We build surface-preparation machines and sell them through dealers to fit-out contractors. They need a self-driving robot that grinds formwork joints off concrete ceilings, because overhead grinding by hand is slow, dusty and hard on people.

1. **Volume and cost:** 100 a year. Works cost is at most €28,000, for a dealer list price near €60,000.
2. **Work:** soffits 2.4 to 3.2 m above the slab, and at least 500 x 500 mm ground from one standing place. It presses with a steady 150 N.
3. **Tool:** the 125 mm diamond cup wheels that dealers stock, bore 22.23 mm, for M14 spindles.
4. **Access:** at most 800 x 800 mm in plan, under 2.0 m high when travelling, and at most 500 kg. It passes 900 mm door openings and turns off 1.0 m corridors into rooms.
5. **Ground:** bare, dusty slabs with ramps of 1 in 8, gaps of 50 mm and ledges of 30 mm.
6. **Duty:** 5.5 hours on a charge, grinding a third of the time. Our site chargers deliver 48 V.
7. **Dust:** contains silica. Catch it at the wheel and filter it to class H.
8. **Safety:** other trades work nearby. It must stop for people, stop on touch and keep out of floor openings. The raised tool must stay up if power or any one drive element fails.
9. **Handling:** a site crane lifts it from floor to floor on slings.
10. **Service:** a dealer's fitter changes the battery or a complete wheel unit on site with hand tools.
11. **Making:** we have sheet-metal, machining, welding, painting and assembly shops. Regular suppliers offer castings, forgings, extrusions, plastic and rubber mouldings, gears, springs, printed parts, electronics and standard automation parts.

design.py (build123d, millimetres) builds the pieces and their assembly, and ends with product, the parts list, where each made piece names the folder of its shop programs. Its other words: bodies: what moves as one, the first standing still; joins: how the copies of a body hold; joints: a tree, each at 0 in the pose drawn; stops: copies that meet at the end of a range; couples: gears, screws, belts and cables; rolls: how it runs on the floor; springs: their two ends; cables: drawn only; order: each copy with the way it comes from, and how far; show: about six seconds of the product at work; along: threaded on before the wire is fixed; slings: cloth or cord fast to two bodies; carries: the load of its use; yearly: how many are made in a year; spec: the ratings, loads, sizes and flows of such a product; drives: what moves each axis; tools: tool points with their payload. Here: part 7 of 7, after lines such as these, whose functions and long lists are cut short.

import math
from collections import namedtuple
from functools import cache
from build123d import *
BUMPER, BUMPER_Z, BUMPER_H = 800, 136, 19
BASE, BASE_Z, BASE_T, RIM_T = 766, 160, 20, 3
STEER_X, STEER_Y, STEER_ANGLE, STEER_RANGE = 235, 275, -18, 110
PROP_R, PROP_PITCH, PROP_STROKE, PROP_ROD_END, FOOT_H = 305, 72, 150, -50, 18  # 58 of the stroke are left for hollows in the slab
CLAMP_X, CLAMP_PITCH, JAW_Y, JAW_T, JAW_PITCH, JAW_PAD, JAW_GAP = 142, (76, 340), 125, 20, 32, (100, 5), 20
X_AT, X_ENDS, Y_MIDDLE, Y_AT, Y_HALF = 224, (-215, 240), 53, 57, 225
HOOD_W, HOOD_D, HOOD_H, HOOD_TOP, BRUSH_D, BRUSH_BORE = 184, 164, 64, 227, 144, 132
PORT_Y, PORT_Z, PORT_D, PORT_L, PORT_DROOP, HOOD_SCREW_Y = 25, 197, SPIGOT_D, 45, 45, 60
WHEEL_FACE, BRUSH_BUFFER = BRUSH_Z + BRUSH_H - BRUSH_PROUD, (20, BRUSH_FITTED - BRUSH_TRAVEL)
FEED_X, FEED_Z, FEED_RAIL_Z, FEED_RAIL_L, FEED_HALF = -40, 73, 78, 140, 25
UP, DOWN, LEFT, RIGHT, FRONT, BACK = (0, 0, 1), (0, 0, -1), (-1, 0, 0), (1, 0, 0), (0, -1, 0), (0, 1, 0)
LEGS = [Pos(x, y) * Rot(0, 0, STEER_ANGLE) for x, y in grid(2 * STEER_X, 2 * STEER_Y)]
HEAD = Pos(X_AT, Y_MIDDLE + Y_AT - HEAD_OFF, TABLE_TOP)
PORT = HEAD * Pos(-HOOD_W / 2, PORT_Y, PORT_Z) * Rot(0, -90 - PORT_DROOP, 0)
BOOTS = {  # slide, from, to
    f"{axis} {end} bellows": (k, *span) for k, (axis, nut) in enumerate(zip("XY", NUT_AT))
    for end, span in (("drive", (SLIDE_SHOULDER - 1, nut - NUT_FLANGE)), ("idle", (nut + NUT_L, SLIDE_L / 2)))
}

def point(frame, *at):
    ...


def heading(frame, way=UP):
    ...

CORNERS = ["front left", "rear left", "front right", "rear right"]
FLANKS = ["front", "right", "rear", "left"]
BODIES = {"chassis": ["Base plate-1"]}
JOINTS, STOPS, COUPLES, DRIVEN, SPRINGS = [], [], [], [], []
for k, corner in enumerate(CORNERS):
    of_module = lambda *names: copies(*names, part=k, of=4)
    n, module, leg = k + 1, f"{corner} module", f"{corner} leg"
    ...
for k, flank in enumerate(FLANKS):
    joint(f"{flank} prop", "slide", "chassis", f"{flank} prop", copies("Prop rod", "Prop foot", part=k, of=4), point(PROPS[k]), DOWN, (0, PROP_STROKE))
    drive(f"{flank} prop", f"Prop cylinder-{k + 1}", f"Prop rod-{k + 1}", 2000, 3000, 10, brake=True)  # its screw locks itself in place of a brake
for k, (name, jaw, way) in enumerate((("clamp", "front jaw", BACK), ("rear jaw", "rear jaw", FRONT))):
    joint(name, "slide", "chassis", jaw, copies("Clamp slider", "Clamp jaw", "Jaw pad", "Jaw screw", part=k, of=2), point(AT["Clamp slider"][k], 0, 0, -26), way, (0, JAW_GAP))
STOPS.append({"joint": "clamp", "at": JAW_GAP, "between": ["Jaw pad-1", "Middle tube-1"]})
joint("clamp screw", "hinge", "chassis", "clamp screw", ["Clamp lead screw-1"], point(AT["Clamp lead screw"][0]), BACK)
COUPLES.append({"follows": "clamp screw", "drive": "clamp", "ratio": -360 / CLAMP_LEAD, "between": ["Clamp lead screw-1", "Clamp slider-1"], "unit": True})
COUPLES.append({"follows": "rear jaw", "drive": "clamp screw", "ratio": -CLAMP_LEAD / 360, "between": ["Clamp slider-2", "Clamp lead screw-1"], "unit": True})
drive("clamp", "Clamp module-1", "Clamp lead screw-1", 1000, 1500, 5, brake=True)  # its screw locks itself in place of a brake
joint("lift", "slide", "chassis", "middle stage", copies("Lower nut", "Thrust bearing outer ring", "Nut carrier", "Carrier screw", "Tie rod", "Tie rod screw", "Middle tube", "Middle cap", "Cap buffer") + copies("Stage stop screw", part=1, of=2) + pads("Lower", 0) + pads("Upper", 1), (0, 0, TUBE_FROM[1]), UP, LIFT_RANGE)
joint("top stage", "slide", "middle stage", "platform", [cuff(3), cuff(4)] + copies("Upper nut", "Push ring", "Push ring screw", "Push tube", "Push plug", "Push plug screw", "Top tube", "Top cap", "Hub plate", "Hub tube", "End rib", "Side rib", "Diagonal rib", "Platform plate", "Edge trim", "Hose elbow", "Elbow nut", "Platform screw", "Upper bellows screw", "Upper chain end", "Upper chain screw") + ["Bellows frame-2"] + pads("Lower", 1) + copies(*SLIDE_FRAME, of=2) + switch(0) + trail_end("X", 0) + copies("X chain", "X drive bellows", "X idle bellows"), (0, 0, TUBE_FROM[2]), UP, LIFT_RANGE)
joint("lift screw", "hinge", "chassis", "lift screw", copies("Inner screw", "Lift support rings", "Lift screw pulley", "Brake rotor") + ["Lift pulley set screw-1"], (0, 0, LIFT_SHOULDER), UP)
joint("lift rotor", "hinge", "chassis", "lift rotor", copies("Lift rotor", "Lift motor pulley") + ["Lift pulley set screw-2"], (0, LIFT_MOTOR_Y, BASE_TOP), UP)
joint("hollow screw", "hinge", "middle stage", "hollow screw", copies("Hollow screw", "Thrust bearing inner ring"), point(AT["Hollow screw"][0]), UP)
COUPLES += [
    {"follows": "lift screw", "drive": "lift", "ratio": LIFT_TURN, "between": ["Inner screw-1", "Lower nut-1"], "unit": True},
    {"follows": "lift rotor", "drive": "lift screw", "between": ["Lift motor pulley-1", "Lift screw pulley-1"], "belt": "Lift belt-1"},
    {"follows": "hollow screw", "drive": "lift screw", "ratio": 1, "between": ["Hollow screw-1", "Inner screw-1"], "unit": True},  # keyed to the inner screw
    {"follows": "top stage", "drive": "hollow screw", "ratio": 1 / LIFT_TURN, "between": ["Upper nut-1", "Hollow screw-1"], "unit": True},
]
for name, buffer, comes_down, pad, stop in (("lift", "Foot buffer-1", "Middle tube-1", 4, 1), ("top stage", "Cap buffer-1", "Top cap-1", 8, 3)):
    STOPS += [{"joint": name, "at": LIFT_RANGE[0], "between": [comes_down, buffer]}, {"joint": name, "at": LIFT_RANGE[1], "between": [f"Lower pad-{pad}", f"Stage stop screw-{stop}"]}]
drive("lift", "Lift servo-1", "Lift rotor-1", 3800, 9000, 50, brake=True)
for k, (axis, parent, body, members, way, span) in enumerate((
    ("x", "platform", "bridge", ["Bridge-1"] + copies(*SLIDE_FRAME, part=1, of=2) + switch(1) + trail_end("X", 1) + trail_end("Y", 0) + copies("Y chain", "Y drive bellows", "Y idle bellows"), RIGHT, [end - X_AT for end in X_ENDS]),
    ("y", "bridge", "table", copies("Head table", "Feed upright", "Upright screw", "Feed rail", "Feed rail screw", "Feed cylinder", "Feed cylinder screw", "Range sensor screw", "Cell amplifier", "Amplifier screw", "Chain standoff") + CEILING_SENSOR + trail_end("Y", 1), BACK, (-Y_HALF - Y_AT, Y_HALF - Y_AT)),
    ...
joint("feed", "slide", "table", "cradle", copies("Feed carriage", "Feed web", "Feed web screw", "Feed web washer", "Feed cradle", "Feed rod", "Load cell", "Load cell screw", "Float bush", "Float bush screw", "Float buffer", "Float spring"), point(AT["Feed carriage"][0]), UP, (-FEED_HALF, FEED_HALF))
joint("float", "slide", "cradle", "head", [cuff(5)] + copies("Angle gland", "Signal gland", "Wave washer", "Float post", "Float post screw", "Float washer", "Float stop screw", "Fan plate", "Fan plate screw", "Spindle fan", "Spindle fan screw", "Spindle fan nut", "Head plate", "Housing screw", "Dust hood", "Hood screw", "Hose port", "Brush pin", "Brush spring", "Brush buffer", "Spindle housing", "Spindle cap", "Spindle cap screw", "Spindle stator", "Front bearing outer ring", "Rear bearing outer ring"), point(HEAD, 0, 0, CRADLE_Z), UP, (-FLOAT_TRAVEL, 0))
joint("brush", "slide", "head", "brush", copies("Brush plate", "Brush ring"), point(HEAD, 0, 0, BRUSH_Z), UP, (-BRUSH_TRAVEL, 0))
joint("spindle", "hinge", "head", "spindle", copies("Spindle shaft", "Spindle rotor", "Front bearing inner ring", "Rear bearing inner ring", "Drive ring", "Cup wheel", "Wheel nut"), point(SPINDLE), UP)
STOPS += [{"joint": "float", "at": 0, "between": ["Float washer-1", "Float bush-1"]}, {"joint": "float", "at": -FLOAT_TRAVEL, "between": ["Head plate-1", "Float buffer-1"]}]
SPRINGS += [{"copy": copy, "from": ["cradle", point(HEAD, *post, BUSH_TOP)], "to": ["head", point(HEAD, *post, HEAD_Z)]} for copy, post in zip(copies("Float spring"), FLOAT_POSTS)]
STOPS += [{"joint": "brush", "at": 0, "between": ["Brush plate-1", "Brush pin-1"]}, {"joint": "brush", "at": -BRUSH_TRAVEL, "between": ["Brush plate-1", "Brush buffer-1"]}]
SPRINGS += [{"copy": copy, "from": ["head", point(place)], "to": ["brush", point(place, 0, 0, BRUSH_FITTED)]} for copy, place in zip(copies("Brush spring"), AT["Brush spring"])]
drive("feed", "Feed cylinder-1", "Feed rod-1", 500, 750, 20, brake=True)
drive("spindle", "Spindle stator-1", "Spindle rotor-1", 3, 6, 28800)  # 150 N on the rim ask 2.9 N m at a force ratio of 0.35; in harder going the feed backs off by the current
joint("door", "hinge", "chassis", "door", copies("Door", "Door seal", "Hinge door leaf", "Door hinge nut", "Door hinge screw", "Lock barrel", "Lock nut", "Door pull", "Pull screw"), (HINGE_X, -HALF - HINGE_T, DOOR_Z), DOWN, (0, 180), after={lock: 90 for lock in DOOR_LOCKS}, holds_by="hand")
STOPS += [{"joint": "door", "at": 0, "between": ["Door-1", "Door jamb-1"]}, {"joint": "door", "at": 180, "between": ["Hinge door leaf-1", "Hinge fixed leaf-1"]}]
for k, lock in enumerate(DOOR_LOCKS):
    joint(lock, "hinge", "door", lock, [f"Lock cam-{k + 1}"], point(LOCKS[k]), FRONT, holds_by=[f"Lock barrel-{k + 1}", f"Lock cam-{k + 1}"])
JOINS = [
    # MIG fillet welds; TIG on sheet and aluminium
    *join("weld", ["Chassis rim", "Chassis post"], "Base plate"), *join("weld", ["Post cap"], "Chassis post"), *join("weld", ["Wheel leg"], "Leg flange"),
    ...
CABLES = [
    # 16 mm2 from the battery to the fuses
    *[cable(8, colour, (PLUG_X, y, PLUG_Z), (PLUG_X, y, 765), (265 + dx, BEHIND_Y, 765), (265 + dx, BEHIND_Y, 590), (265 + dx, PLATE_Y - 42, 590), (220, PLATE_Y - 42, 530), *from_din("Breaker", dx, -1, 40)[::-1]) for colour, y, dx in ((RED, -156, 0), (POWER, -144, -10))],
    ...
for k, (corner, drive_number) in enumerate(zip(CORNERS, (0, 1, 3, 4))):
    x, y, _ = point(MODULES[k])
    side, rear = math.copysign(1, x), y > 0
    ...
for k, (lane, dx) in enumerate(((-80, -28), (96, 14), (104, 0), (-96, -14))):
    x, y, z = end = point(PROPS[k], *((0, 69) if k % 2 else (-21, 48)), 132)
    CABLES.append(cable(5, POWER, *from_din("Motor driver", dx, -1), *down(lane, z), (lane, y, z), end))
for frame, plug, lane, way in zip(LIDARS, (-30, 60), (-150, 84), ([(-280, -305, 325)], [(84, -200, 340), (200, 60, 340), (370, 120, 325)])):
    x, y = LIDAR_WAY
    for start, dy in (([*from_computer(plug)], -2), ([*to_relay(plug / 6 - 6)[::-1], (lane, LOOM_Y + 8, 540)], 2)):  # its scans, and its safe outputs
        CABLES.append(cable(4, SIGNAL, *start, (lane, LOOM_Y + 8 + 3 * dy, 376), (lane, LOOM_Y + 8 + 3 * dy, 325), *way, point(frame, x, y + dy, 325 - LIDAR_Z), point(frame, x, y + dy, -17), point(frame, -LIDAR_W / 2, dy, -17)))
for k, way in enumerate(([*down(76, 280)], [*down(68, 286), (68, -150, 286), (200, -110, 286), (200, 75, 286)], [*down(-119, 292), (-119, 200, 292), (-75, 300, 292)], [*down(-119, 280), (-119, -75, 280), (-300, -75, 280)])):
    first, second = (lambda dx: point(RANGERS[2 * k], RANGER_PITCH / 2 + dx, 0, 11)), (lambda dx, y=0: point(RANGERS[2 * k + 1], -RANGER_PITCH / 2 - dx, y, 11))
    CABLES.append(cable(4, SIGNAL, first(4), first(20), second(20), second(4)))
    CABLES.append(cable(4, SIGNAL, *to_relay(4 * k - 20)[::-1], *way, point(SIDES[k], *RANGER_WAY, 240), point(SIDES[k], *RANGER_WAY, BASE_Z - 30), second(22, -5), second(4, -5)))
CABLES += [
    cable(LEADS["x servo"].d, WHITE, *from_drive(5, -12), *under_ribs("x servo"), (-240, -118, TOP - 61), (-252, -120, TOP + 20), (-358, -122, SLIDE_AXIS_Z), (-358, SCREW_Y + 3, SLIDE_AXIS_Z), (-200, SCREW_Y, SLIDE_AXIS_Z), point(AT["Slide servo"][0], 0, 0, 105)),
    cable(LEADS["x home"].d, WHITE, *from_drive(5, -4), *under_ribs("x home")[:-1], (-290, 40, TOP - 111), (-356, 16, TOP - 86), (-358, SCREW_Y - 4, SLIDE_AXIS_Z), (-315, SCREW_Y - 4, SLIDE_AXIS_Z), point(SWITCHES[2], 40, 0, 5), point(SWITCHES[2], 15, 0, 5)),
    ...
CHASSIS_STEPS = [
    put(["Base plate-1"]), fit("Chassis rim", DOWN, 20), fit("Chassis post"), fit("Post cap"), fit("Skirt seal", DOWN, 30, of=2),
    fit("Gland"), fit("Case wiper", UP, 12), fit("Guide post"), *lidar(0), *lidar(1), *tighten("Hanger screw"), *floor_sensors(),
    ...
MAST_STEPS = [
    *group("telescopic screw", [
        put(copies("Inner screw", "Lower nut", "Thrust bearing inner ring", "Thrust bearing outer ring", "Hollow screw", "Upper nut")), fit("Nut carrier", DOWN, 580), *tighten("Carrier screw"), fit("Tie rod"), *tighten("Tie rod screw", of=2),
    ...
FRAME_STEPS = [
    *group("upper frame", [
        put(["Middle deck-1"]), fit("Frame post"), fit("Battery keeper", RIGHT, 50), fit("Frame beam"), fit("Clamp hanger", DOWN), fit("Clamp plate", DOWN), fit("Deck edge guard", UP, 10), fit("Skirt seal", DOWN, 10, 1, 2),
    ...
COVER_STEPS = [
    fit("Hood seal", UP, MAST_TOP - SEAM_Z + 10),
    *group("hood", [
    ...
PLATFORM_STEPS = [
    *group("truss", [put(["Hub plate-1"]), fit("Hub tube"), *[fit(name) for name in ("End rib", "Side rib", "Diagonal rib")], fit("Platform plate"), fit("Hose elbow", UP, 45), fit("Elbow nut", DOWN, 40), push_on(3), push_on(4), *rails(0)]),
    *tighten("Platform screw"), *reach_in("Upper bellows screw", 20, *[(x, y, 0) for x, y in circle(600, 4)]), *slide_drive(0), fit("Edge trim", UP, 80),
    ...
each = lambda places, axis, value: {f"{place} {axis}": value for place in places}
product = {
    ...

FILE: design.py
    "bodies": BODIES,
    "joins": JOINS,
    "joints": JOINTS,
    "stops": STOPS,
    "couples": COUPLES,
    "drives": DRIVEN,
    "springs": SPRINGS,
    "slings": [["Bellows-1", "chassis", "platform"], *[[f"{name}-1", *(("platform", "bridge"), ("bridge", "table"))[k]] for name, (k, _, _) in BOOTS.items()],
               ["Cable chain-1", "chassis", "platform"], ["X chain-1", "platform", "bridge"], ["Y chain-1", "bridge", "table"]],
    "rolls": {"along": heading(LEGS[0], RIGHT), "wheels": [[f"{corner} wheel", f"Tyre-{k + 1}"] for k, corner in enumerate(CORNERS)]},
    "tools": [{"on": "Cup wheel-1", "at": point(HEAD, 0, 0, WHEEL_FACE), "payload_kg": 15}],  # the force against the ceiling
    "carries": [{"on": ["Cup wheel-1"], "newtons": 150}],
    # 48 V, 63 A: battery -> two-pole breaker -> contactor -> fuse row -> six servo drives, the spindle drive, the motor driver (10 A) and the blower (15 A): every motor hangs behind the contactor.
    #   The precharge unit lies across the contactor and closes 0.6 s before it: 10 ohm fill the drives' 10 mF with 5 A at most, to within 1 V.
    #   The return runs from the fuse row's return block straight to the breaker. Nothing on the robot is above 60 V.
    #   Drives 1, 2, 4, 5 (20 A): a wheel servo (11 A, brake) and a steering servo (3 A) each; 6 (20 A): both slides (6 A each, home switches);
    #   3 (30 A): lift (20 A, servo's brake, screw's brake, stow and mast switch) and feed (3 A, brake). Both lift brakes are shut at rest, and fall in if the servo loses its load;
    #   7, the single-axis spindle drive (50 A): spindle, limited to 35 A, and to 70 A for 2 s, on one set of three screened single cores of 6 mm2 for 90 C;
    #   one more lead for Hall sensors, thermistor and the fan, which runs on that drive's 24 V output. Every servo has one hybrid cable.
    #   Motor driver, on the computer's bus: four props (1.5 A each, Hall encoders) and the clamp (1 A); its sixth channel is spare.
    #   Each prop is set down until it bears 600 N by its current: the body rises 6 on its springs, so that the wheels stay loaded and widen the stance.
    # 48 V, 30 A: charging socket -> charge relay -> fuse (40 A) -> breaker. The charger's own 24 V close that relay through the pilot pair, so that a flat battery charges too;
    #   until then the pins are dead. The relay's auxiliary contact bars all motion.
    # 24 V, 12.5 A: breaker -> fuse (10 A) -> converter -> fused terminals -> computer, safety relay, wireless unit, output board, and the drives' logic and brakes. It feeds no motor but the fans.
    #   The key switches the converter, and so the whole robot, on and off.
    #   Computer: the lidars' scans, tilt sensor, the drives' bus, and by RS-485 the blower's speed and, on one lead, the load cell's amplifier and the ceiling range sensor.
    #   Output board: signal tower and both cabinet fans. Wireless unit: a coaxial lead to the antenna on the deck.
    #   Safety relay: stop button, bumper, both lidars' protective fields (300 ahead; the robot stops in 95), eight floor sensors in four pairs, charge relay, key, and the contacts of contactor and precharge relay.
    #   Any trip takes away the safe torque off signal of all seven drives and the motor driver, and the blower's enable; the brakes fall in. Stop button, bumper and charger drop the contactor as well.
    #   The robot travels only along x or y, on the tracks that the floor sensors watch. Near walls the fields shrink and it creeps at 50 mm/s, again only along x or y:
    #   the bumper switches after 1.5 and the robot stands 3.2 later, of the 5 or more that are free. The key's sprung position resets the relay; held, it lets the robot creep back.
    # 5 V, 0.1 A: the output board's regulator, for its own controller.
    "cables": CABLES,
    "order": CHASSIS_STEPS + MAST_STEPS + FRAME_STEPS + COVER_STEPS + PLATFORM_STEPS,
    "show": [
        {"move": {"roll": 300, "lift": -30, "feed": -FEED_HALF}, "seconds": 1},
        {"move": each(CORNERS, "steering", 90 - STEER_ANGLE) | {"x slide": X_ENDS[0] - X_AT, "y slide": -Y_HALF - Y_AT}, "seconds": 1},
        {"move": each(FLANKS, "prop", BASE_Z + PROP_ROD_END - FOOT_H), "seconds": 0.5},
        {"move": {"lift": 110}, "seconds": 1},
        {"move": {"clamp": JAW_GAP, "feed": FEED_HALF, "spindle": 720}, "seconds": 0.5},
        {"move": {"x slide": 0, "spindle": 2520}, "seconds": 1.2, "steady": True},
        {"move": {"y slide": Y_HALF - Y_AT, "spindle": 4320}, "seconds": 1.2, "steady": True},
    ],
    # The fans blow filtered air into the gasketed cabinet and chassis, and it leaves through the right hatch's mat; the blower's air is ducted out through the rear hatch.
    # Spindle and blower (2.2 kW) run only on a joint, a third of the time: with 250 W for all else that is 5.8 hours.
    "spec": {"size": [BUMPER, BUMPER, None], "grams": 500000, "volts": 48, "run_hours": 5.5,
             "flows": [{"of": "air", "in": point(HEAD, -BRUSH_BORE / 2 + 10, 0, HOOD_TOP - 15), "out": point(PORT, 0, 0, PORT_L - 3), "bore": 30}]},
}
